**Hand-over after the visit: motor for desktop machines**

The customer builds desktop printers, engravers and small feeders. They need a NEMA 17 stepper motor that positions an axis without a sensor. They expect to take 500,000 a year and compare prices closely, so this is a cheap product, but lost steps come back as returns.

**What it must fit**
- Mounting: four M3 threads on a 31 mm square, with screws reaching 4 mm in. Centring boss 22 mm +0/-0.05, 2 mm high.
- Shaft: 5 mm +0/-0.012, 4.5 mm over the flat, standing out 20 to 25 mm. Pulley grub screws sit 10 to 20 mm from the mounting face.
- Some sites press the pulley on. That force must not pass through the bearings, and nobody will open the motor for it.
- Drivers: two-phase, four leads, current-regulated up to 2 A a phase, on 12 to 24 V. Firmware expects 200 full steps a turn.
- Lead set: six-way PH-pattern plug, 2.0 mm pitch, positions 1, 3, 4 and 6 filled. It must be replaceable.

**Targets**
- Room: 43 mm square and 45 mm behind the mounting face. The plug may stand out 12 mm from one side.
- Mass: 350 g at most, because it often rides on a carriage.
- Holding torque: 0.35 N m.
- Belt pull: 25 N, 20 mm from the face. End push or pull: 10 N, without the shaft shifting.
- A 25 N tug on the plug must not damage the motor.
- It holds position for hours at its rated current. Brackets are often printed plastic, so the case must stay below 75 °C in still air at 40 °C.
- Indoors, with dust but no water.

**Our means**
We have presses, moulding, machining, grinding, winding, coating and assembly lines. Our usual suppliers cover castings, forgings, extrusions, sintered parts, magnets, bearings, springs, fasteners, circuit boards and connectors.

The designer's answer:

**What the brief asks of the motor**

Three demands pull against each other. Torque wants copper and a small air gap. A cool case wants low winding resistance. The belt pull bends the shaft and uses up the air gap.

The heat limit comes first. I estimate 12 K/W from case to still air without a metal bracket. A 35 K rise then allows 2.9 W. I rate the motor at 1.7 A, inside the drivers' 2 A. With both phases held there, each may have at most 2.9 / (2 × 1.7²) = 0.5 ohm when warm.

**Two hundred steps from fifty teeth**

A claw-pole motor with a magnet rotor is cheaper, but 200 steps need 100 poles round its rim. Even a 30 mm rotor leaves 0.94 mm a pole, too fine to magnetise and punch cheaply.

I choose a hybrid. Two toothed steel stacks sit either side of an axially magnetised disc, so one stack is north and the other south. Each has 50 teeth, 7.2 degrees apart, and the second stands 3.6 degrees further round. The stator has eight poles of six teeth. Poles 45 degrees apart are 6.25 tooth pitches apart, so each sees the rotor a quarter pitch after its neighbour. Switching two phases therefore moves the rotor 1.8 degrees.

**The stator is the housing**

A 1 mm tube round the stator would leave it 41 mm within the 43 mm allowed. That takes 0.5 mm from the 2.5 mm of iron behind the slots and adds a piece. Instead the 42 mm square stator is clamped between two end caps and shows its sides.

Forty-five sheets of 0.5 mm M400-50A make 22.5 mm. With caps of 9 and 8.5 mm the body is 40 mm long.

Four M3 × 35 tie screws enter from the rear and end 4.5 mm short of the mounting face, in the same threads that take the customer's screws. At 0.5 N m each pulls about 0.5 / (0.2 × 0.003) = 830 N. With friction of 0.1 at 20 mm radius, the four hold 4 × 830 × 0.1 × 0.02 = 6.6 N m, far more than the motor's torque.

**An air gap of 0.05 mm**

The bore is honed to 26 mm and the rotor ground to 25.9 mm. Fits, run-out and bending can take an estimated 0.045 mm, and the tolerances can bring the gap down to 0.047 mm. So three things are fixed:

- Each cap's spigot, bearing seat and stator face are turned in one chucking.
- The spigots, 25.99 mm, centre directly in the honed bore.
- The rotor is ground on its own journals after pressing and potting.

Epoxy fills the rotor's grooves and surrounds the magnet, and is ground flush with the teeth.

**Thick wire, thin insulation**

Each coil has 27 turns of 0.63 mm wire, 0.68 mm over the enamel. A mean turn is about 67 mm, so four coils take 7.2 m and have 0.0172 × 7.2 / 0.312 = 0.4 ohm. Two phases give 2 × 1.7² × 0.4 = 2.3 W when cold. Warm copper has about a fifth more resistance, which makes 2.8 W and a case rise of about 34 K. Wire of 0.5 mm would give about 0.6 ohm and 3.5 W even cold, a rise of 42 K, which fails.

The thick wire needs the whole slot. Moulded liners with 0.5 mm walls would leave 3.2 mm of its 4.2 mm depth, and five turns side by side need 3.4 mm. A 0.2 mm epoxy powder coat leaves 3.8 mm. Moulded insulators in PA6 V0 carry the turns only round the stator's ends.

**Shaft, bearings and end play**

A magnetic shaft would short the two stacks, so it is stainless 303, cut from ground 5 mm bar. The belt pull acts 22.5 mm from the front bearing's centre: 25 × 22.5 / 12.3 mm³ = 46 MPa. Between the bearings it bends the shaft by about 0.006 mm, which is counted in the air gap.

The stacks slide over the plain bar and grip a raised knurl, 5.08 mm in 5.03 mm holes. PBT-GF30 V0 spacers set the rotor between two 625 bearings.

A wave washer behind the rear bearing pushes everything against the front cap's shoulder with about 28 N. Shims would need each motor measured. The washer is 0.18 mm thick. One of 0.15 mm gives 17 N, but only 9 N where the tolerances compress it least, and a 10 N push then shifts the shaft by some 0.03 mm. The thicker one is 1.2³ = 1.7 times as stiff. Its least compression is 0.26 mm instead of 0.29 mm, so it keeps 9 × 1.7 × 0.26 / 0.29 = 14 N. If the shaft is forced in, it stops after 0.3 mm on the flat washer, with the rotor still 0.3 mm clear of the rear spigot. A 9.5 mm hole in the rear cap lets a press tool support the shaft's end.

**A plug that can be tugged**

A side-entry header sits in a notch in the rear cap, on a small FR4 board that joins it to the coil ends. The board is staked on two 1.6 mm pegs of the rear insulator. A 25 N pull puts 25 / 4 = 6 MPa of shear on them. After 0.15 mm the board's ears meet the cap wall, which takes the rest. A hood on the cap covers the solder joints.

**How each piece is made at 500,000 a year**

- **Caps:** die cast in aluminium A380, painted, then turned where they fit. They need draft and 0.4 mm of stock. Together they hold about 20 cm³; zinc would add nearly 80 g and pass the mass limit.
- **Stator and rotor stacks:** stamped and interlocked in the die, so one section runs the full length.
- **Insulators and spacers:** injection moulded, with draft and no undercuts.
- **Coils:** needle wound in place through 1.4 mm slot mouths, then varnished.
- **Shaft:** faced, knurled and milled from one bar diameter.
- **Bought:** bearings, magnet, wave washer, screws, header, and plug with contacts.

**Order of assembly**

1. Set the insulators on the coated stator, wind and varnish.
2. Solder the header to its board, stake the board and solder the coil ends.
3. Glue stacks and magnet together in a press tool whose pins set the half-pitch offset. Press in the shaft, pot and grind.
4. Add spacers and bearings.
5. Lay the washer in the rear cap, then add stator, rotor and front cap. Tighten the screws crosswise.
6. Magnetise the closed motor, test it and plug in the leads.

**Check against the brief**

- **Mounting and shaft:** met, but for the worst-case screw depth. Screws can go 4.5 mm in, or just 4 mm if a tie screw is 0.5 mm over length; seat depth and stator length can take more, so they must be added up and the heads sunk less if needed. Boss 21.98 mm, shaft 5 h5, 24 mm out; the flat has full depth from 7 mm outward.
- **200 steps, four leads:** met by the tooth and pole layout. The lead set unplugs from the header and fills positions 1, 3, 4 and 6. At 1.7 A a phase takes under 1 V, so drivers on 12 to 24 V can regulate it.
- **Room:** met. 42.3 mm square before paint (limit 43), 40 mm long (limit 45); on the plug's side the plug stands 9.3 mm out (limit 12) and the hood 3.9 mm.
- **Mass:** met. Stator and rotor steel, 197 g, caps, 54 g, copper, 40 g, and the rest, about 35 g, make some 325 g. That is under the 350 g limit, but above the 280 g I aim for.
- **Holding torque:** estimated 0.4 N m at 1.7 A; to be tested. Torque at speed, which decides lost steps, is put at 0.3 N m at 230 rpm on 12 V; to be tested too.
- **Belt pull:** shaft stress is low beside the 190 MPa yield strength of 303, but the worst-case air gap has almost nothing left. The estimated 0.045 mm must be worked out in full, and the gap widened if it is short. To be tested for rubbing.
- **End load:** met. A pull is taken by the front shoulder, and a 10 N push by the washer's preload, 28 N nominally and 14 N at its lowest.
- **Plug tug:** to be tested.
- **Case temperature:** about 74 °C estimated, with almost no margin; to be tested, and the rated current must drop if it runs hotter.
- **Pressing on a pulley:** met, if the shaft is supported through the rear hole.
- **Dust:** turned joints and shielded bearings; to be tested.
- **Price:** not costed; due before release.

Some weak spots stay open. The slots are so full that turns must be laid in order, which needs a winding trial. Only varnish holds the wires that cross between coils; if it cracks on a carriage, they need lacing. The rear cap has 0.7 mm of wall between each screw hole and the winding room; the caster must confirm that it fills. The low resistance rules out a fixed-voltage supply. Drawing the rotor out weakens its magnet, so only the lead set is a normal spare.

design.py (build123d, millimetres) builds the pieces and their assembly, and ends with product, the parts list, where each made piece names the folder of its shop programs.

FILE: design.py
"""NEMA 17 hybrid stepper motor: 40 mm body, 1.8 degrees a step, 1.7 A, 0.4 N m.

Pieces are built about the motor's axis z, with the connector toward +x.
"""
import math
from functools import cache

from build123d import *


# Frame
FRAME = 42
REAR_L, STATOR_L, FRONT_L = 9, 22.5, 8.5
BODY_L = REAR_L + STATOR_L + FRONT_L
HOLE_PITCH, THREAD, THREAD_PITCH, COUNTERSINK = 31, 3, 0.5, 3.6  # NEMA 17: four M3
BOSS_D, BOSS_H = 21.98, 2  # NEMA 17 pilot, 22 +0/-0.05
RELIEF_W, RELIEF_DEPTH = 1, 0.2  # groove round the pilot
RELIEF_FROM = BOSS_D / 2 + 0.1  # its cutter stays clear of the finished pilot
CHAMFER = 0.3

# End caps
CAP_W, CAP_CORNER_D, CAP_BLEND = 42.3, 54, 2
DRAFT_OUT, DRAFT_IN = 1, 3  # die-casting draft
STOCK = 0.4  # cast onto the faces that are turned
ROOM_R, ROOM_DEPTH, ROOM_FILLET = 19.5, 5.5, 1  # octagonal room for the end turns
SPIGOT_D, SPIGOT_RELIEF, FUNNEL_D = 25.99, 0.2, 20  # centres the cap in the stator's bore
HUB_D, DRAFT_HUB = 26.6, 2  # the spigot as cast, clear of the insulator's cheeks
END_FLOAT, ROTOR_CLEAR = 0.3, 0.3  # a shaft that is pushed in stops on the flat wave washer, the rotor clear of the spigot
CAP_HOLE = 9.5
SCREW_HOLE, HEAD_HOLE, DRAFT_PIN = 3.4, 6, 2  # cored for the tie screws
LEAD_IN_H, LEAD_IN_ANGLE = 1.2, 30  # cast cones that lead the tie screws into their threads
HOOD_END, HOOD_W, HOOD_H, HOOD_R = 25, 16, REAR_L - ROOM_DEPTH, 0.8
NOTCH_W = 16.1
TRAY_FROM, TRAY_TO, TRAY_W, TRAY_FLOOR = 15.5, 23.5, 13, 1.6  # room for the solder joints

# Tie screws: DIN 965 M3, sunk so far that 4.5 of mounting thread stays free
SCREW_L, HEAD_D, HEAD_RIM, HEAD_SUNK = 35, 5.6, 0.35, 0.5
CROSS_L, CROSS_W, CROSS_DEPTH, CROSS_ANGLE = 3, 0.7, 1.6, 63.5  # recess H1

# Magnetic circuit
SHEET, SEAM_W, SEAM_DEPTH = 0.5, 0.15, 0.04  # each lamination's broken edge is drawn as a square seam
STATOR_CORNER_D, STATOR_BLEND = 50, 3
BORE, AIR_GAP = 26, 0.05  # wider than the fits' play and the rotor's run-out
POLES, POLE_TEETH, POLE_W = 8, 6, 4
SHOE_R, YOKE_R, MOUTH, SLOT_R = 14.3, 18.5, 1.4, 0.5  # the slots lie between two octagons
TEETH, GROOVE_D = 50, 0.95  # half-round grooves leave teeth 0.42 of the pitch wide
TOOTH_PITCH = 360 / TEETH
ROTOR_D, ROTOR_HOLE, STACK_L = BORE - 2 * AIR_GAP, 5.03, 9  # the hole slides over the plain shaft
INDEX_D, INDEX_R = 2, 8  # holes for the press tool's pins, which set the stacks half a pitch apart
MAGNET_D, MAGNET_HOLE, MAGNET_T = 24, 5.5, 1.5  # bought cut to this size
ROTOR_L = 2 * STACK_L + MAGNET_T
ROTOR_STOCK = 0.1  # ground off teeth and resin together, with the rotor running on its journals

# Insulators and coils
SLOT_COAT = 0.2  # epoxy powder lines the slots and leaves their room to the copper
WALL_H, WALL_T, EDGE_R, DRAFT_PLASTIC = 4.4, 0.8, 0.25, 0.5
COIL_FROM, COIL_TO, EYE_W = SHOE_R + SLOT_COAT, YOKE_R - SLOT_COAT, POLE_W + 2 * SLOT_COAT
SADDLE_H, SADDLE_R = 0.7, 0.65
PRONG_D, PRONG_L, PRONG_PLAY, PRONG_TAPER = 1.4, 2.5, 0.05, 5  # set an insulator in the slots' corners
RIB_L, RIB_W = 2.1, 1.6  # tie the prongs to the wall
PEG_X, PEG_PITCH, PEG_D = 17.5, 20.8, 1.6  # on the yoke, outside the winding needle's way
LEDGE_FROM, LEDGE_TO, LEDGE_W, LEDGE_R = 16, 19.4, 23.6, 1.6  # carries the board
CORE_D, CORE_L = 1.4, 3.4  # hollows under the pegs
STAKE_D, STAKE_H = 2.8, 0.8  # the pegs' heat-staked heads
TURNS, WIRE = 27, 0.63  # five nested layers of five, and two on top; four coils in series make a phase
COIL_BUILD, CROWN_R = 3.7, 1.5
ENAMELLED_D = 0.68  # IEC 60317-20, grade 1, class 155
TRACK_A, TRACK_B = 16.4, 15.5  # the phases' crossovers lie side by side on the front end turns
TRACK_ENDS = 15  # their ends run to the board along the rear cheeks
AMPS, OHMS, TORQUE = 1.7, 0.4, 0.4  # ratings of a phase, and the holding torque with both phases on
VOLTS, SHAFT_WATTS = 12, 7.2  # the driver's supply, and the output at 0.3 N m and 230 rpm

# Shaft and bearings
SHAFT_D, SHAFT_OUT, SHAFT_CHAMFER = 5, 24, 0.4  # NEMA 17 shaft, 5 +0/-0.012, of ground bar 5 h5
FLAT_DEPTH, FLAT_L, FLAT_RUNOUT = 0.5, 17, 1
CENTRE_DEPTH, CENTRE_ANGLE = 1.4, 60  # centre hole in the rear end
KNURL_D, KNURL_LEAD = 5.08, 1  # straight knurl, raised from the bar and tight in the stacks; drawn plain
BEARING_HOLE, BEARING_D, BEARING_W, INNER_RING_D, SHIELD_D = 5, 16, 5, 8.5, 12.6  # bearing 625
BALL_D, BALL_CIRCLE = 2.8, 10.5
WASHER_D, WASHER_HOLE, WASHER_T = 15.6, 10, 0.18  # 1 high when free: 28 N as fitted, 14 N at its lowest
WASHER_H = WASHER_T + END_FLOAT
SPACER_D, SPACER_HOLE = 7.5, 5.2

# Board and connector: PH pattern, six positions at 2.0; heights count from the board's top
BOARD_T, BOARD_W, BOARD_TO, BOARD_PLAY = 1, 14.4, HOOD_END, 0.1  # the hood covers it
EAR_D, EAR_PLAY, PEG_HOLE = 3.9, 0.15, 1.8  # ears behind the rear cap's wall take a pull on the plug
BAY_W, BAY_DEPTH, BAY_R = 12, 2.5, 1  # lets the coil ends through to their lands
PAD_X, PIN_X = 19.6, 21.8
PINS, PIN_PITCH, PIN_H = 6, 2, 2.8
PIN, PIN_HOLE, PIN_TAIL, PIN_REACH = 0.5, 0.75, 1.9, 3.4
HEADER_FROM, HEADER_TO, HEADER_W, HEADER_H = 22.3, 27.8, 15.8, 5.2
SOCKET_FROM, WINDOW_W, WINDOW_L = 23.2, 6.4, 3.8
HEEL_FROM, HEEL_H, SKIRT_FROM = LEDGE_TO + BOARD_PLAY, WALL_H - BOARD_PLAY, 20.2  # caught between hood and stator
PLUG_TO, PLUG_W, PLUG_H, PLUG_PLAY = 30.4, 13, 3.2, 0.1
FLANGE_T, FLANGE_W, FLANGE_H = 0.8, 13.8, 4.5
KEY_W, KEY_PITCH, NICK = 0.6, 12.4, 0.5
DETENT_X, DETENT_PITCH, DETENT_L, DETENT_W, DETENT_H, DETENT_RAMP = 26, 9.2, 1.8, 1, 0.45, 30
CONTACT_L, CONTACT_W, CONTACT_H = 6, 1.5, 2
LEAD_L, LEAD_IN_PLUG, LEAD_PITCH = 40, 2.3, 1.6  # the rest of the leads, to the driver
LEADS = {1: ("B+", "red"), 3: ("B-", "blue"), 4: ("A-", "green"), 6: ("A+", "black")}

# Stations along the axis, from the rear face
ROTOR_Z = REAR_L + (STATOR_L - ROTOR_L) / 2
SPIGOT_H = ROTOR_Z - END_FLOAT - ROTOR_CLEAR - REAR_L
REAR_BEARING_Z, FRONT_BEARING_Z = 3, BODY_L - BEARING_W
SHAFT_Z = 2.5
SHAFT_L = BODY_L + SHAFT_OUT - SHAFT_Z
KNURL_Z = ROTOR_Z - SHAFT_Z
REAR_SEAT, FRONT_SEAT = REAR_BEARING_Z - WASHER_H, BODY_L - FRONT_BEARING_Z - BEARING_W
BOARD_Z = REAR_L - WALL_H

ON_BASE = (Align.CENTER, Align.CENTER, Align.MIN)
OUTWARD = (Align.MIN, Align.CENTER, Align.CENTER)
INWARD = (Align.MAX, Align.CENTER, Align.CENTER)


def pin_y(number):
    return (number - (PINS + 1) / 2) * PIN_PITCH


def screw_places():
    return GridLocations(HOLE_PITCH, HOLE_PITCH, 2, 2)


def peg_places():
    return Locations((PEG_X, -PEG_PITCH / 2), (PEG_X, PEG_PITCH / 2))


def frame_outline(width, corner_d, blend):
    with BuildSketch() as outline:
        Rectangle(width, width)
        Circle(corner_d / 2, mode=Mode.INTERSECT)
        fillet(outline.vertices(), blend)
    return outline.sketch


def octagon(outer, inner=0):
    """An octagon or octagonal ring, by the distances of its sides from the axis."""
    with BuildSketch() as ring:
        RegularPolygon(outer, POLES, major_radius=False, rotation=180 / POLES)
        if inner:
            RegularPolygon(inner, POLES, major_radius=False, rotation=180 / POLES, mode=Mode.SUBTRACT)
    return ring.sketch


def slots():
    with BuildSketch() as room:
        add(octagon(YOKE_R, SHOE_R))
        with PolarLocations(YOKE_R, POLES):
            Rectangle(YOKE_R, POLE_W, mode=Mode.SUBTRACT)
        fillet(room.vertices(), SLOT_R)
    return room.sketch


def mouths():
    """The gaps between the pole shoes, through which the winding needle passes."""
    with BuildSketch() as gaps:
        with PolarLocations(SHOE_R, POLES, 180 / POLES):
            Rectangle(YOKE_R - BORE / 2, MOUTH)
    return gaps.sketch


def ears(play=0):
    with BuildSketch() as bar:
        with Locations((PEG_X, 0)):
            SlotCenterToCenter(PEG_PITCH + 2 * play, EAR_D + 2 * play, rotation=90)
    return bar.sketch


def cap_casting(length, seat, face_stock):
    """What both caps share as cast: outer face on z = 0, stator face at length, bearing floor at seat."""
    parting, floor, top = length + STOCK, length - ROOM_DEPTH, length + SPIGOT_H + STOCK
    slope = math.tan(math.radians(DRAFT_IN))
    hub_r, seat_r, funnel_r = HUB_D / 2, BEARING_D / 2 - STOCK, FUNNEL_D / 2 - STOCK / 2
    mouth = top - (funnel_r - seat_r)
    with BuildPart() as cap:
        with BuildSketch(Plane.XY.offset(parting)):
            add(frame_outline(CAP_W, CAP_CORNER_D, CAP_BLEND))
        extrude(amount=-parting - face_stock)
        draft(cap.faces() - cap.faces().filter_by(Plane.XY), Plane.XY.offset(parting), -DRAFT_OUT)
        with BuildSketch(Plane.XY.offset(parting).reverse()) as room:
            add(octagon(ROOM_R))
            fillet(room.vertices(), 1.5 * ROOM_FILLET)
        extrude(amount=parting - floor, taper=DRAFT_IN, mode=Mode.SUBTRACT)
        with Locations((0, 0, floor)):
            Cone(hub_r + (top - floor) * math.tan(math.radians(DRAFT_HUB)), hub_r, top - floor, align=ON_BASE)
        fillet(cap.edges().filter_by_position(Axis.Z, floor - 0.01, floor + 0.01), ROOM_FILLET)
        with BuildSketch(Plane.XZ) as core:
            Polygon((0, seat + STOCK), (seat_r - (mouth - seat - STOCK) * slope, seat + STOCK),
                    (seat_r, mouth), (funnel_r, top), (0, top), align=None)
            fillet(core.vertices().group_by(Axis.Y)[0].sort_by(Axis.X)[-1], 2 * STOCK)
        revolve(axis=Axis.Z, mode=Mode.SUBTRACT)
    return cap.part


def centre_hole(outside, seat):
    """A cap's centre hole as cast, with its chamfer at z = outside."""
    with BuildPart() as pin:
        with BuildSketch(Plane.XY.offset(outside)):
            Circle(CAP_HOLE / 2 + CHAMFER)
        extrude(amount=CHAMFER + STOCK / 2, taper=45)
        extrude(pin.faces().sort_by(Axis.Z)[-1], seat - outside + STOCK, taper=DRAFT_IN)
    return pin.part


def lead_ins():
    r = (THREAD - THREAD_PITCH) / 2
    with BuildPart() as cones:
        with Locations((0, 0, FRONT_L + STOCK - LEAD_IN_H)), screw_places():
            Cone(r, r + LEAD_IN_H * math.tan(math.radians(LEAD_IN_ANGLE)), LEAD_IN_H, align=ON_BASE)
    return cones.part


def front_casting():
    with BuildPart() as cap:
        add(cap_casting(FRONT_L, FRONT_SEAT, STOCK))
        with BuildSketch(Plane.XY.offset(-STOCK).reverse()):
            Circle(BOSS_D / 2 + STOCK)
        extrude(amount=BOSS_H - STOCK, taper=DRAFT_IN)
        add([centre_hole(-BOSS_H, FRONT_SEAT), lead_ins()], mode=Mode.SUBTRACT)
    return cap.part


def notch():
    """The opening in the rear cap's wall that takes the header, and the pockets behind it for the board's ears."""
    with BuildPart() as opening:
        with BuildSketch(Plane.YZ.offset(TRAY_FROM)):
            with Locations((0, HOOD_H)):
                Trapezoid(NOTCH_W + 2 * REAR_L * math.tan(math.radians(DRAFT_IN)), REAR_L, 90 + DRAFT_IN,
                          align=(Align.CENTER, Align.MIN))
        extrude(amount=HEADER_TO - TRAY_FROM)
        with BuildSketch(Plane.XY.offset(HOOD_H)):
            add(ears(EAR_PLAY))
        extrude(amount=REAR_L, taper=-DRAFT_IN)
        with BuildSketch(Plane.XY.offset(HOOD_H).reverse()), peg_places():  # room for the staked heads
            Circle(EAR_D / 2 - EAR_PLAY)
        extrude(amount=STAKE_H + 2 * EAR_PLAY, taper=3 * DRAFT_IN)
    return opening.part


def tray():
    """The hollow in the hood, under the board's solder joints."""
    with BuildPart() as hollow:
        with BuildSketch(Plane.XY.offset(HOOD_H).reverse()):
            with Locations(((TRAY_FROM + TRAY_TO) / 2, 0)):
                RectangleRounded(TRAY_TO - TRAY_FROM, TRAY_W, HOOD_R)
        extrude(amount=HOOD_H - TRAY_FLOOR, taper=3 * DRAFT_IN)
    return hollow.part


def screw_core():
    """A tie screw's hole in the rear cap, with its sunk 90 degree seat."""
    seat, parting = HEAD_SUNK + HEAD_RIM - (HEAD_HOLE - HEAD_D) / 2, REAR_L + STOCK
    with BuildPart() as pin:
        for d, depth in (HEAD_HOLE, seat), (SCREW_HOLE, parting):
            Cone(d / 2 + depth * math.tan(math.radians(DRAFT_PIN)), d / 2, depth, align=ON_BASE)
        with Locations((0, 0, seat)):
            Cone(HEAD_HOLE / 2, 0, HEAD_HOLE / 2, align=ON_BASE)
    return pin.part


def rear_casting():
    with BuildPart() as cap:
        add(cap_casting(REAR_L, REAR_SEAT, 0))
        with BuildSketch(Plane.XY.offset(HOOD_H).reverse()):
            with Locations(((ROOM_R + HOOD_END) / 2, 0)):
                RectangleRounded(HOOD_END - ROOM_R, HOOD_W, HOOD_R)
        extrude(amount=HOOD_H, taper=DRAFT_IN)
        add([notch(), tray(), centre_hole(0, REAR_SEAT)], mode=Mode.SUBTRACT)
        with screw_places():
            add(screw_core(), mode=Mode.SUBTRACT)
    return cap.part


def spigot_profile(length):
    """(r, z) of the stator face and the spigot, from the rim inward."""
    r, top = SPIGOT_D / 2, length + SPIGOT_H
    return [(FRAME, length), (SHOE_R, length), (SHOE_R, length - SPIGOT_RELIEF), (r, length - SPIGOT_RELIEF),
            (r, top - CHAMFER / 2), (r - CHAMFER / 2, top)]


def seat_profile(length, seat):
    """(r, z) of the funnel, the bearing's seat and its shoulder."""
    top = length + SPIGOT_H
    return [(FUNNEL_D / 2, top), (BEARING_D / 2, top - (FUNNEL_D - BEARING_D) / 2),
            (BEARING_D / 2, seat), (CAP_HOLE / 2, seat)]


def turned_away(length, seat):
    """What the lathe takes from a cap's inner side and from its centre hole."""
    with BuildPart() as chips:
        with BuildSketch(Plane.XZ):
            Polygon(*spigot_profile(length), *seat_profile(length, seat), (CAP_HOLE / 2, -length), (0, -length),
                    (0, 2 * length), (FRAME, 2 * length), align=None)
        revolve(axis=Axis.Z)
    return chips.part


def make_front_cap():
    r = BOSS_D / 2
    with BuildPart() as cap:
        add(front_casting())
        add(turned_away(FRONT_L, FRONT_SEAT), mode=Mode.SUBTRACT)
        with BuildSketch(Plane.XZ):  # mounting face, pilot and groove
            Polygon((FRAME, 0), (r, 0), (r, CHAMFER / 2 - BOSS_H), (r - CHAMFER / 2, -BOSS_H), (FRAME, -BOSS_H), align=None)
            with Locations((RELIEF_FROM, 0)):
                Rectangle(RELIEF_W, RELIEF_DEPTH, align=Align.MIN)
        revolve(axis=Axis.Z, mode=Mode.SUBTRACT)
        with Locations(Plane.XY.reverse()), screw_places():
            CounterSinkHole(THREAD / 2, COUNTERSINK / 2, counter_sink_angle=90)
    return cap.part


def make_rear_cap():
    with BuildPart() as cap:
        add(rear_casting())
        add(turned_away(REAR_L, REAR_SEAT), mode=Mode.SUBTRACT)
    return cap.part


def make_stator(stock=0):
    with BuildPart() as sheet:
        for back, height in (0, SHEET - SEAM_W), (SEAM_DEPTH, SHEET):
            extrude(frame_outline(FRAME - 2 * back, STATOR_CORNER_D - 2 * back, STATOR_BLEND - back), height)
    with BuildPart() as stator:
        with Locations(*[(0, 0, i * SHEET) for i in range(round(STATOR_L / SHEET))]):
            add(sheet.part)
        with BuildSketch():
            Circle(BORE / 2 - stock)
            add([slots(), mouths()])
            grooves = POLE_TEETH - 1
            with PolarLocations(0, POLES):
                with PolarLocations(BORE / 2, grooves, (1 - grooves) / 2 * TOOTH_PITCH, grooves * TOOTH_PITCH):
                    Circle(GROOVE_D / 2)
            with screw_places():
                Circle(SCREW_HOLE / 2)
        extrude(amount=STATOR_L, mode=Mode.SUBTRACT)
    return stator.part


def prong_places():
    return PolarLocations((COIL_TO - PRONG_PLAY - PRONG_D / 2) / math.cos(math.pi / POLES), POLES, 180 / POLES)


@cache
def make_front_insulator():
    """Lies on the stack's end at z = 0; its prongs reach down into the slots."""
    with BuildPart() as saddle:  # leads the wire round the end of a pole
        with BuildSketch(Plane.YZ):
            RectangleRounded(EYE_W, 2 * SADDLE_H, SADDLE_R)
        extrude(amount=COIL_TO - COIL_FROM + WALL_T)
        split(bisect_by=Plane.XY)
    with BuildPart() as insulator:
        with BuildSketch() as flanges:  # the wall and the cheeks that keep the end turns
            add([octagon(COIL_TO + WALL_T, COIL_TO), octagon(COIL_FROM, COIL_FROM - WALL_T)])
            add(mouths(), mode=Mode.SUBTRACT)
            fillet([v for v in flanges.vertices() if math.hypot(v.X, v.Y) > YOKE_R], ROOM_FILLET)
            fillet([v for v in flanges.vertices() if math.hypot(v.X, v.Y) < YOKE_R], EDGE_R)
        extrude(amount=WALL_H, taper=DRAFT_PLASTIC)
        with BuildSketch(), prong_places(), Locations(((RIB_L - RIB_W) / 2, 0)):
            SlotOverall(RIB_L, RIB_W)
        extrude(amount=WALL_H, taper=DRAFT_PLASTIC)
        with BuildSketch(Plane.XY.reverse()), prong_places():
            Circle(PRONG_D / 2)
        extrude(amount=PRONG_L, taper=PRONG_TAPER)
        with PolarLocations(COIL_FROM - WALL_T / 2, POLES):
            add(saddle.part)
    return insulator.part


def make_rear_insulator(head_d=STAKE_D):
    """The front insulator's shape with a ledge, whose two pegs are staked over the board."""
    with BuildPart() as insulator:
        add(make_front_insulator())
        with BuildSketch():
            with Locations(((LEDGE_FROM + LEDGE_TO) / 2, 0)):
                RectangleRounded(LEDGE_TO - LEDGE_FROM, LEDGE_W, LEDGE_R)
            add(octagon(COIL_TO + WALL_T / 2), mode=Mode.SUBTRACT)
        extrude(amount=WALL_H, taper=DRAFT_PLASTIC)
        with BuildSketch(), peg_places():
            Circle(CORE_D / 2)
        extrude(amount=CORE_L, taper=DRAFT_PLASTIC, mode=Mode.SUBTRACT)
        with Locations((0, 0, WALL_H)), peg_places():
            Cylinder(PEG_D / 2, BOARD_T, align=ON_BASE)
            with Locations((0, 0, BOARD_T)):
                Cylinder(head_d / 2, STAKE_H * (STAKE_D / head_d) ** 2, align=ON_BASE)
    return insulator.part


def make_coil():
    """The room that the turns fill; z runs outward along the pole."""
    with BuildPart() as coil:
        with BuildSketch():
            eye = RectangleRounded(STATOR_L + 2 * SADDLE_H, EYE_W, SADDLE_R)
            offset(amount=COIL_BUILD)
            add(eye, mode=Mode.SUBTRACT)
        extrude(amount=COIL_TO - COIL_FROM)
        fillet([e for side in coil.faces().filter_by(Plane.XY) for e in side.outer_wire().edges()], CROWN_R)
        fillet([e for side in coil.faces().filter_by(Plane.XY) for e in side.inner_wires()[0].edges()], WIRE / 2)
    return coil.part


def make_rotor_stack(stock=0):
    with BuildPart() as stack:
        with BuildSketch():
            Circle(ROTOR_D / 2 + stock)
            Circle(ROTOR_HOLE / 2, mode=Mode.SUBTRACT)
            with PolarLocations(ROTOR_D / 2, TEETH):
                Circle(GROOVE_D / 2, mode=Mode.SUBTRACT)
            with PolarLocations(INDEX_R, 2):
                Circle(INDEX_D / 2, mode=Mode.SUBTRACT)
        extrude(amount=STACK_L)
    return stack.part


def stack_places():
    """The second stack stands half a tooth pitch further round."""
    return [Location(), Location((0, 0, STACK_L + MAGNET_T), TOOTH_PITCH / 2)]


def make_rotor_resin(stock=0):
    with BuildPart() as resin:
        Cylinder(ROTOR_D / 2 + stock, ROTOR_L, align=ON_BASE)
        Hole(MAGNET_D / 2)
        with Locations(*stack_places()):
            add(make_rotor_stack(ROTOR_STOCK), mode=Mode.SUBTRACT)
    return resin.part


def make_magnet():
    with BuildPart() as magnet:
        Cylinder(MAGNET_D / 2, MAGNET_T, align=ON_BASE)
        Hole(MAGNET_HOLE / 2)
    return magnet.part


def make_shaft():
    with BuildPart() as shaft:
        Cylinder(SHAFT_D / 2, SHAFT_L, align=ON_BASE)
        chamfer(shaft.edges().filter_by(GeomType.CIRCLE), SHAFT_CHAMFER)
        Cone(CENTRE_DEPTH * math.tan(math.radians(CENTRE_ANGLE / 2)), 0, CENTRE_DEPTH, align=ON_BASE, mode=Mode.SUBTRACT)
        with BuildSketch(Plane.XZ), Locations((0, KNURL_Z)):  # the knurl runs out in a lead at each end
            Polygon((SHAFT_D / 2, 0), (KNURL_D / 2, KNURL_LEAD), (KNURL_D / 2, ROTOR_L - KNURL_LEAD),
                    (SHAFT_D / 2, ROTOR_L), align=None)
        revolve(axis=Axis.Z)
        with BuildSketch(Plane.XZ):
            with Locations((SHAFT_D - FLAT_DEPTH, SHAFT_L)):
                RectangleRounded(SHAFT_D, 2 * (FLAT_L + FLAT_RUNOUT), FLAT_RUNOUT)
        extrude(amount=SHAFT_D, both=True, mode=Mode.SUBTRACT)
    return shaft.part


def spacer(length):
    with BuildPart() as sleeve:
        with BuildSketch(Plane.XY.reverse()):
            Circle(SPACER_D / 2)
        extrude(amount=length, taper=DRAFT_PLASTIC)
        Hole(SPACER_HOLE / 2)
    return sleeve.part


def make_front_spacer():
    return spacer(FRONT_BEARING_Z - ROTOR_Z - ROTOR_L)


def make_rear_spacer():
    return spacer(ROTOR_Z - REAR_BEARING_Z - BEARING_W)


def make_inner_ring():
    with BuildPart() as ring:
        Cylinder(INNER_RING_D / 2, BEARING_W, align=ON_BASE)
        Hole(BEARING_HOLE / 2)
        with Locations((0, 0, BEARING_W / 2)):  # raceway
            Torus(BALL_CIRCLE / 2, BALL_D / 2 + 0.02, mode=Mode.SUBTRACT)
    return ring.part


def make_outer_ring():
    with BuildPart() as ring:
        Cylinder(BEARING_D / 2, BEARING_W, align=ON_BASE)
        fillet(ring.edges().filter_by(GeomType.CIRCLE), CHAMFER)
        Hole(INNER_RING_D / 2 + 0.05)
        with Locations((0, 0, 0), (0, 0, BEARING_W)):  # the shields lie below the ring's faces
            Cylinder(SHIELD_D / 2, 2 * CHAMFER, mode=Mode.SUBTRACT)
        with Locations((0, 0, BEARING_W / 2)):  # the balls as one ring
            Torus(BALL_CIRCLE / 2, BALL_D / 2)
    return ring.part


def make_wave_washer():
    wave = (WASHER_H - WASHER_T) / 2
    angles = [math.radians(a) for a in range(0, 360, 10)]
    rims = [Edge.make_spline([(d / 2 * math.cos(a), d / 2 * math.sin(a), wave + wave * math.cos(3 * a))
                              for a in angles], periodic=True) for d in (WASHER_HOLE, WASHER_D)]
    with BuildPart() as washer:
        extrude(Face.make_surface_from_curves(*rims), WASHER_T, dir=(0, 0, 1))
    return washer.part


def make_tie_screw():
    with BuildPart() as screw:
        Cylinder(THREAD / 2, SCREW_L, align=ON_BASE)
        chamfer(screw.edges().sort_by(Axis.Z)[-1], CHAMFER)
        Cylinder(HEAD_D / 2, HEAD_RIM, align=ON_BASE)
        with Locations((0, 0, HEAD_RIM)):
            Cone(HEAD_D / 2, 0, HEAD_D / 2, align=ON_BASE)
        with BuildSketch(Plane.XZ, Plane.YZ), Locations((0, CROSS_DEPTH / 2)):
            Trapezoid(CROSS_L, CROSS_DEPTH, CROSS_ANGLE)
        extrude(amount=CROSS_W / 2, both=True, mode=Mode.SUBTRACT)
    return screw.part


def board_outline():
    with BuildSketch() as outline:
        with Locations(((PEG_X + BOARD_TO) / 2, 0)):
            Rectangle(BOARD_TO - PEG_X, BOARD_W)
        add(ears())
        fillet(outline.vertices().filter_by_position(Axis.Y, -BOARD_W / 2, BOARD_W / 2), 0.5)
        with Locations((PEG_X - EAR_D / 2, 0)):
            RectangleRounded(2 * BAY_DEPTH, BAY_W, BAY_R, mode=Mode.SUBTRACT)
    return outline.sketch


def make_board():
    with BuildPart() as board:
        extrude(board_outline(), BOARD_T)
        with peg_places():
            Hole(PEG_HOLE / 2)
        with Locations((PIN_X, 0)), GridLocations(0, PIN_PITCH, 1, PINS):
            Hole(PIN_HOLE / 2)
    return board.part


def plug_nose(play=0):
    """The part of the plug that enters the header, with its two keys and two ramped detents."""
    length = PLUG_TO - SOCKET_FROM
    with BuildPart() as nose:
        with Locations((SOCKET_FROM, 0, PIN_H)):
            Box(length, PLUG_W + 2 * play, PLUG_H + 2 * play, align=OUTWARD)
            with GridLocations(0, KEY_PITCH, 1, 2):
                Box(length, KEY_W + 2 * play, FLANGE_H / 2 + 2 * play, align=(Align.MIN, Align.CENTER, Align.MIN))
        with BuildSketch(Plane.XZ.offset(DETENT_PITCH / 2), Plane.XZ.offset(-DETENT_PITCH / 2)):
            with Locations((DETENT_X, PIN_H + PLUG_H / 2)):
                Trapezoid(DETENT_L + play, DETENT_H, DETENT_RAMP, align=(Align.CENTER, Align.MIN))
        extrude(amount=DETENT_W / 2 + play, both=True)
    return nose.part


def make_header_pin():
    with BuildPart() as pin:
        with BuildLine(Plane.XZ):
            FilletPolyline((PIN_X, -PIN_TAIL), (PIN_X, PIN_H), (SOCKET_FROM + PIN_REACH, PIN_H), radius=PIN)
        with BuildSketch(Plane((PIN_X, 0, -PIN_TAIL))):
            Rectangle(PIN, PIN)
        sweep()
    return pin.part


def make_header():
    with BuildPart() as header:
        with Locations((HEADER_FROM, 0, (HEADER_H - BOARD_T) / 2)):
            Box(HEADER_TO - HEADER_FROM, HEADER_W, HEADER_H + BOARD_T, align=OUTWARD)
        with Locations((HEEL_FROM, 0, HEEL_H / 2)):  # the heel takes pushing and prying off the pegs
            Box(HEADER_FROM - HEEL_FROM, HEADER_W, HEEL_H, align=OUTWARD)
        with Locations((SKIRT_FROM, 0, -BOARD_T / 2)):
            Box(HEADER_FROM - SKIRT_FROM, HEADER_W, BOARD_T, align=OUTWARD)
        fillet(header.edges().filter_by(Axis.X).group_by(Axis.Z)[-1], CHAMFER)
        with Locations((BOARD_TO + PLUG_PLAY, 0, -BOARD_T / 2)):  # the skirt hides the board's edges
            Box(BOARD_TO, BOARD_W + 2 * PLUG_PLAY, BOARD_T, align=INWARD, mode=Mode.SUBTRACT)
        with Locations((HEADER_TO, 0, HEADER_H)):
            Box(WINDOW_L, WINDOW_W, PLUG_H, align=INWARD, mode=Mode.SUBTRACT)
        with Locations((HEADER_FROM, 0, HEADER_H)), GridLocations(0, KEY_PITCH, 1, 2):
            Box(2 * NICK, KEY_W + 2 * PLUG_PLAY, 2 * NICK, mode=Mode.SUBTRACT)
        add(plug_nose(PLUG_PLAY), mode=Mode.SUBTRACT)
        with GridLocations(0, PIN_PITCH, 1, PINS):
            add(make_header_pin(), mode=Mode.SUBTRACT)
    return header.part


def make_plug():
    with BuildPart() as plug:
        add(plug_nose())
        with Locations((PLUG_TO, 0, PIN_H)):
            Box(FLANGE_T, FLANGE_W, FLANGE_H, align=INWARD)
            with GridLocations(0, PIN_PITCH, 1, PINS):
                Box(FLANGE_T + CONTACT_L, CONTACT_W, CONTACT_H, align=INWARD, mode=Mode.SUBTRACT)
                Box(PLUG_TO, 1.5 * PIN, 1.5 * PIN, align=INWARD, mode=Mode.SUBTRACT)
    return plug.part


def make_contact():
    with BuildPart() as contact:
        with Locations((PLUG_TO - FLANGE_T - CONTACT_L, 0, PIN_H)):
            Box(CONTACT_L, CONTACT_W, CONTACT_H, align=OUTWARD)
            Box(CONTACT_L / 2, PIN, PIN, align=OUTWARD, mode=Mode.SUBTRACT)
    return contact.part


if __name__ == "__main__":
    MOTOR = Plane((0, 0, CAP_W / 2), x_dir=(0, -1, 0), z_dir=(1, 0, 0))
    FLIP = Rot(180, 0, 0)

    def at(z):
        return Location(MOTOR) * Pos(0, 0, z)

    def point(x, y, z):
        return [round(v, 2) for v in MOTOR.from_local_coords((x, y, z))]

    coil, stack, screw = make_coil(), make_rotor_stack(), make_tie_screw()
    inner_ring, outer_ring = make_inner_ring(), make_outer_ring()
    pin, contact = make_header_pin(), make_contact()
    assembly = Compound(children=[
        at(0) * make_rear_cap(),  # Rear cap-1
        at(REAR_L) * make_stator(),  # Stator-1
        at(BODY_L) * FLIP * make_front_cap(),  # Front cap-1
        at(REAR_L) * FLIP * make_rear_insulator(),  # Rear insulator-1
        at(REAR_L + STATOR_L) * make_front_insulator(),  # Front insulator-1
        *[at(REAR_L + STATOR_L / 2) * place * Rot(0, 90, 0) * coil for place in PolarLocations(COIL_FROM, POLES)],  # Coil
        at(SHAFT_Z) * make_shaft(),  # Shaft-1
        *[at(ROTOR_Z) * place * stack for place in stack_places()],  # Rotor stack
        at(ROTOR_Z + STACK_L) * make_magnet(),  # Magnet-1
        at(ROTOR_Z) * make_rotor_resin(),  # Rotor resin-1
        at(ROTOR_Z) * make_rear_spacer(),  # Rear spacer-1
        at(FRONT_BEARING_Z) * make_front_spacer(),  # Front spacer-1
        *[at(z) * inner_ring for z in (REAR_BEARING_Z, FRONT_BEARING_Z)],  # Bearing inner ring
        *[at(z) * outer_ring for z in (REAR_BEARING_Z, FRONT_BEARING_Z)],  # Bearing outer ring
        at(REAR_SEAT) * make_wave_washer(),  # Wave washer-1
        *[at(HEAD_SUNK) * place * screw for place in screw_places()],  # Tie screw
        at(BOARD_Z - BOARD_T) * make_board(),  # Board-1
        at(BOARD_Z) * make_header(),  # Header-1
        *[at(BOARD_Z) * place * pin for place in GridLocations(0, PIN_PITCH, 1, PINS)],  # Header pin
        at(BOARD_Z) * make_plug(),  # Plug-1
        *[at(BOARD_Z) * Pos(0, pin_y(n)) * contact for n in LEADS],  # Contact
    ])

    FRONT, REAR, SIDE, DOWN = [1, 0, 0], [-1, 0, 0], [0, -1, 0], [0, 0, -1]

    def copies(name, count):
        return [f"{name}-{n + 1}" for n in range(count)]

    def thread(male, x, y, start, end):
        return {"male": male, "d": THREAD, "pitch": THREAD_PITCH, "from": [x, y, start], "to": [x, y, end]}

    OVERHANG = SADDLE_H + COIL_BUILD + 0.6 * ENAMELLED_D
    BEHIND_COILS, BEFORE_COILS = REAR_L - OVERHANG, REAR_L + STATOR_L + OVERHANG

    def over_pole(pole, track=TRACK_ENDS, aside=0, z=BEHIND_COILS):
        """A point on an octagonal track round the end turns; half poles are its corners."""
        r = track / math.cos(math.pi / POLES) if pole % 1 else track
        return point(*Vector(r, aside, z).rotate(Axis.Z, pole * 360 / POLES))

    def way(start, end):
        return [round(v, 2) for v in (Vector(end) - Vector(start)).normalized()]

    def coil_end(pole, place, toward):
        return {"on": f"Coil-{pole % POLES + 1}", "by": "lead", "at": place, "out": way(place, toward)}

    def coil_wire(net, length, start, via, end, after):
        return {"name": f"Coil wire {net}", "after": after, "ends": {"a": start, "b": end},
                "runs": [{"via": ["a", length, *via, "b"], "dressed": True}],
                "cables": [{"kind": "1x0.31 orange enamelled copper wire", "d": ENAMELLED_D, "from": "a", "to": "b",
                            "cores": [[net, "1", "1", "orange", AMPS]]}]}

    def crossover(net, length, pole, track):
        """From a coil to the next of its phase, which is wound the other way round."""
        first, last = over_pole(pole, track, 2, BEFORE_COILS), over_pole(pole + 2, track, -2, BEFORE_COILS)
        via = [over_pole(pole + step, track, z=BEFORE_COILS - dip) for step, dip in ((0.5, WIRE), (1, 0), (1.5, WIRE))]
        return coil_wire(net, length, coil_end(pole, first, via[0]), via, coil_end(pole + 2, last, via[-1]), "Coil-1")

    def phase_end(pin, length, pole, *route):
        """From a land of the board through its bay to the first or last coil of a phase."""
        *via, last = point(PEG_X, pin_y(pin), BOARD_Z - BOARD_T), *route
        land = {"board": "Board-1", "ref": f"W{pin}", "out": [0, 1, 0]}
        return coil_wire(LEADS[pin][0], length, land, via, coil_end(pole, last, via[-1]), "@terminal")

    harnesses = [
        *[crossover(f"A{n + 1}", 23, 2 * n + 3, TRACK_A) for n in range(3)],
        *[crossover(f"B{n + 1}", 21, 2 * n, TRACK_B) for n in range(3)],
        phase_end(1, 22, -2, *[over_pole(-p / 2) for p in range(1, 4)], over_pole(-2, aside=1)),
        phase_end(3, 4, 0, over_pole(0, aside=pin_y(3), z=BOARD_Z)),
        phase_end(4, 37, 3, over_pole(0, aside=3.5), *[over_pole(p / 2) for p in range(1, 6)], over_pole(3, aside=-1)),
        phase_end(6, 6, 1, over_pole(1, aside=-5.4, z=REAR_L - SADDLE_H)),
        {"name": "Motor leads",
         "ends": {"plug": {"board": "Board-1", "ref": "J1", "drawn": "Plug-1", "by": "JST PH 6",
                           "at": point(PLUG_TO, 0, BOARD_Z + PIN_H), "out": SIDE, "row": DOWN},
                  "driver": {"by": "open", "at": point(PLUG_TO + LEAD_L, 0, BOARD_Z + PIN_H), "out": [0, 1, 0],
                             "row": DOWN, "pitch": LEAD_PITCH}},
         "runs": [{"via": ["plug", LEAD_IN_PLUG + LEAD_L, "driver"], "cover": "bonded"}],
         "wires": [[net, f"plug.{pin}", f"driver.{n}", f"AWG24 {colour}", AMPS]
                   for n, (pin, (net, colour)) in enumerate(LEADS.items(), 1)]},
    ]

    HEADER = "PH 2.0 side-entry motor header, 6 pins, 2 A"
    PLUG = "PH 2.0 plug, 6 ways, with four crimp contacts, 2 A"
    product = {
        "name": "NEMA 17 stepper motor",
        "yearly": 500000,
        "pieces": {
            "Rear cap": {"folder": "rear_cap", "material": "aluminium A380", "finish": "black paint"},
            "Front cap": {"folder": "front_cap", "material": "aluminium A380", "finish": "aluminium", "inside": "black paint",
                          "threads": [thread(False, p.position.X, p.position.Y, 0, FRONT_L) for p in screw_places()]},
            "Stator": {"folder": "stator", "material": "electrical steel M400-50A", "finish": "black paint"},
            "Rear insulator": {"folder": "rear_insulator", "material": "PA6 V0", "finish": "white plastic", "set": True},
            "Front insulator": {"folder": "front_insulator", "material": "PA6 V0", "finish": "white plastic"},
            "Coil": {"folder": "coil", "material": "copper winding", "finish": "copper"},
            "Shaft": {"folder": "shaft", "material": "stainless steel 303", "finish": "stainless steel"},
            "Rotor stack": {"folder": "rotor_stack", "material": "electrical steel M400-50A", "finish": "steel"},
            "Rotor resin": {"folder": "rotor_resin", "material": "cast epoxy", "finish": "#2fa58a plastic"},
            "Rear spacer": {"folder": "rear_spacer", "material": "PBT-GF30 V0", "finish": "white plastic"},
            "Front spacer": {"folder": "front_spacer", "material": "PBT-GF30 V0", "finish": "white plastic"},
            "Board": {"folder": "board", "material": "FR4", "finish": "green plastic"},
            "Tie screw": {"bought": f"countersunk screw DIN965 M{THREAD}x{SCREW_L}, cross recess H1, 4.8", "material": "steel",
                          "finish": "zinc steel", "grams": 1.6, "threads": [thread(True, 0, 0, SCREW_L, THREAD)]},
            "Magnet": {"bought": "ring magnet 24 x 5.5 x 1.5, oriented along, unmagnetised, neodymium N42SH, 150 C",
                       "material": "neodymium magnet", "finish": "nickel", "grams": 4.8},
            "Bearing inner ring": {"bought": "BEARING 625"},
            "Bearing outer ring": {"bought": "BEARING 625"},
            "Wave washer": {"bought": "wave spring washer for bearing 625, 15.6 x 10 x 0.18, 3 waves, free height 1, 28 N",
                            "material": "spring steel", "finish": "bright steel", "grams": 0.16, "flexible": True},
            "Header": {"bought": HEADER, "material": "PA6 V0", "finish": "white plastic", "grams": 0.45},
            "Header pin": {"bought": HEADER, "material": "brass", "finish": "tin", "grams": 0.02},
            "Plug": {"bought": PLUG, "material": "PA6 V0", "finish": "white plastic", "grams": 0.25},
            "Contact": {"bought": PLUG, "material": "phosphor bronze", "finish": "tin", "grams": 0.04},
        },
        "bodies": {
            "frame": ["Stator-1"],
            "rotor": ["Shaft-1", *copies("Rotor stack", 2), "Magnet-1", "Rotor resin-1", "Rear spacer-1",
                      "Front spacer-1", *copies("Bearing inner ring", 2)],
        },
        "joins": [
            *[[name, "Shaft-1", "press"] for name in copies("Rotor stack", 2)],  # with glue in the knurl as well
            *[[name, "Shaft-1", "press"] for name in copies("Bearing inner ring", 2)],  # and retaining compound
            *[["Magnet-1", name, "glue"] for name in copies("Rotor stack", 2)],
            # The resin bonds as it cures
            *[["Rotor resin-1", name, "glue"] for name in (*copies("Rotor stack", 2), "Magnet-1")],
            # The coils are wound tight and varnished, which also binds the insulators to the poles
            *[[name, f"{end} insulator-1", "glue"] for name in copies("Coil", POLES) for end in ("Rear", "Front")],
            ["Rear insulator-1", "Board-1", "stake"],
            *[[name, "Board-1", "solder"] for name in copies("Header pin", PINS)],
            ["Plug-1", "Header-1", "snap"],
        ],
        "joints": [{"name": "shaft", "type": "hinge", "on": "frame", "moves": "rotor",
                    "at": point(0, 0, BODY_L / 2), "axis": FRONT}],
        "harnesses": harnesses,
        # The fits that keep the rotor in the middle of the air gap
        "tolerances": {
            **{cap: {"datums": [[CAP_W / 2 - 1, HOLE_PITCH / 2, length], [SPIGOT_D / 2, 0, length + SPIGOT_H / 2]],
                     "features": [{"at": [SPIGOT_D / 2, 0, length + SPIGOT_H / 2], "size": "js6"},
                                  {"at": [BEARING_D / 2, 0, seat + BEARING_W / 2], "size": "H6", "position": 0.02}]}
               for cap, length, seat in (("Rear cap", REAR_L, REAR_SEAT), ("Front cap", FRONT_L, FRONT_SEAT))},
            "Stator": {"features": [{"at": [0, 0, STATOR_L / 2], "d": BORE, "size": "H6"}]},
            "Rotor stack": {"features": [{"at": [0, 0, STACK_L / 2], "d": ROTOR_D, "size": "js6"}]},
        },
        # "volts" is the supply of the driver, which limits the current: a phase itself takes 0.7 V at rest
        "spec": {"size": [BODY_L + SHAFT_OUT, None, FRAME], "grams": 280, "volts": VOLTS,
                 "watts": round(SHAFT_WATTS + 2 * AMPS ** 2 * OHMS, 1),
                 "mates": [["Front cap-1", "NEMA 17 motor"]],
                 "loads": [{"joint": "shaft", "newton_metres": TORQUE},
                           {"on": "Shaft-1", "newtons": 28, "way": DOWN, "at": point(0, 0, BODY_L + 20)},
                           {"on": "Shaft-1", "newtons": 10, "way": REAR, "at": point(0, 0, BODY_L + SHAFT_OUT)},
                           {"on": "Header-1", "newtons": 30, "way": SIDE, "at": point(HEADER_TO, 0, BOARD_Z + PIN_H)}]},
        "order": [
            {"group": "terminal", "steps": [
                {"put": ["Board-1"]},
                {"put": ["Header-1", *copies("Header pin", PINS)], "from": FRONT, "travel": 10}]},
            {"group": "wound stator", "steps": [
                {"put": ["Stator-1"]},
                {"put": ["Rear insulator-1"], "from": REAR, "travel": 20},
                {"put": ["Front insulator-1"], "from": FRONT, "travel": 20},
                {"put": copies("Coil", POLES)[1::2], "in_place": "wound"},
                {"put": copies("Coil", POLES)[::2], "in_place": "wound"},
                {"put": ["@terminal"], "from": REAR, "travel": 15}]},
            # Stacks and magnet are glued up in the press tool, whose ram drives the shaft through to a depth stop;
            # the potted core is then ground on its journals
            {"group": "rotor core", "steps": [
                {"put": ["Rotor stack-1"]},
                {"put": ["Magnet-1"], "from": FRONT, "travel": 10},
                {"put": ["Rotor stack-2"], "from": FRONT, "travel": 10},
                {"put": ["Shaft-1"], "from": FRONT, "travel": 30},
                {"put": ["Rotor resin-1"], "in_place": "poured"}]},
            {"group": "rotor", "steps": [
                {"put": ["@rotor core"]},
                {"put": ["Rear spacer-1"], "from": REAR, "travel": 15},
                {"put": ["Front spacer-1"], "from": FRONT, "travel": 40},
                {"put": ["Bearing inner ring-1", "Bearing outer ring-1"], "from": REAR, "travel": 15},
                {"put": ["Bearing inner ring-2", "Bearing outer ring-2"], "from": FRONT, "travel": 40}]},
            {"put": ["Rear cap-1"]},
            {"put": ["Wave washer-1"], "from": FRONT, "travel": 15},
            {"put": ["@wound stator"], "from": FRONT, "travel": 15},
            {"put": ["@rotor"], "from": FRONT, "travel": 40},
            {"put": ["Front cap-1"], "from": FRONT, "travel": 40},
            {"put": copies("Tie screw", 4), "from": REAR, "travel": 40},  # then an axial pulse magnetises the closed motor
            {"put": ["Plug-1", *copies("Contact", len(LEADS))], "from": SIDE, "travel": 15},
        ],
        "show": [*[{"move": {"shaft": angle}, "seconds": 0.6} for angle in (90, 180, 90, 0)],
                 {"move": {"shaft": 1080}, "seconds": 3.6, "steady": True}],
    }
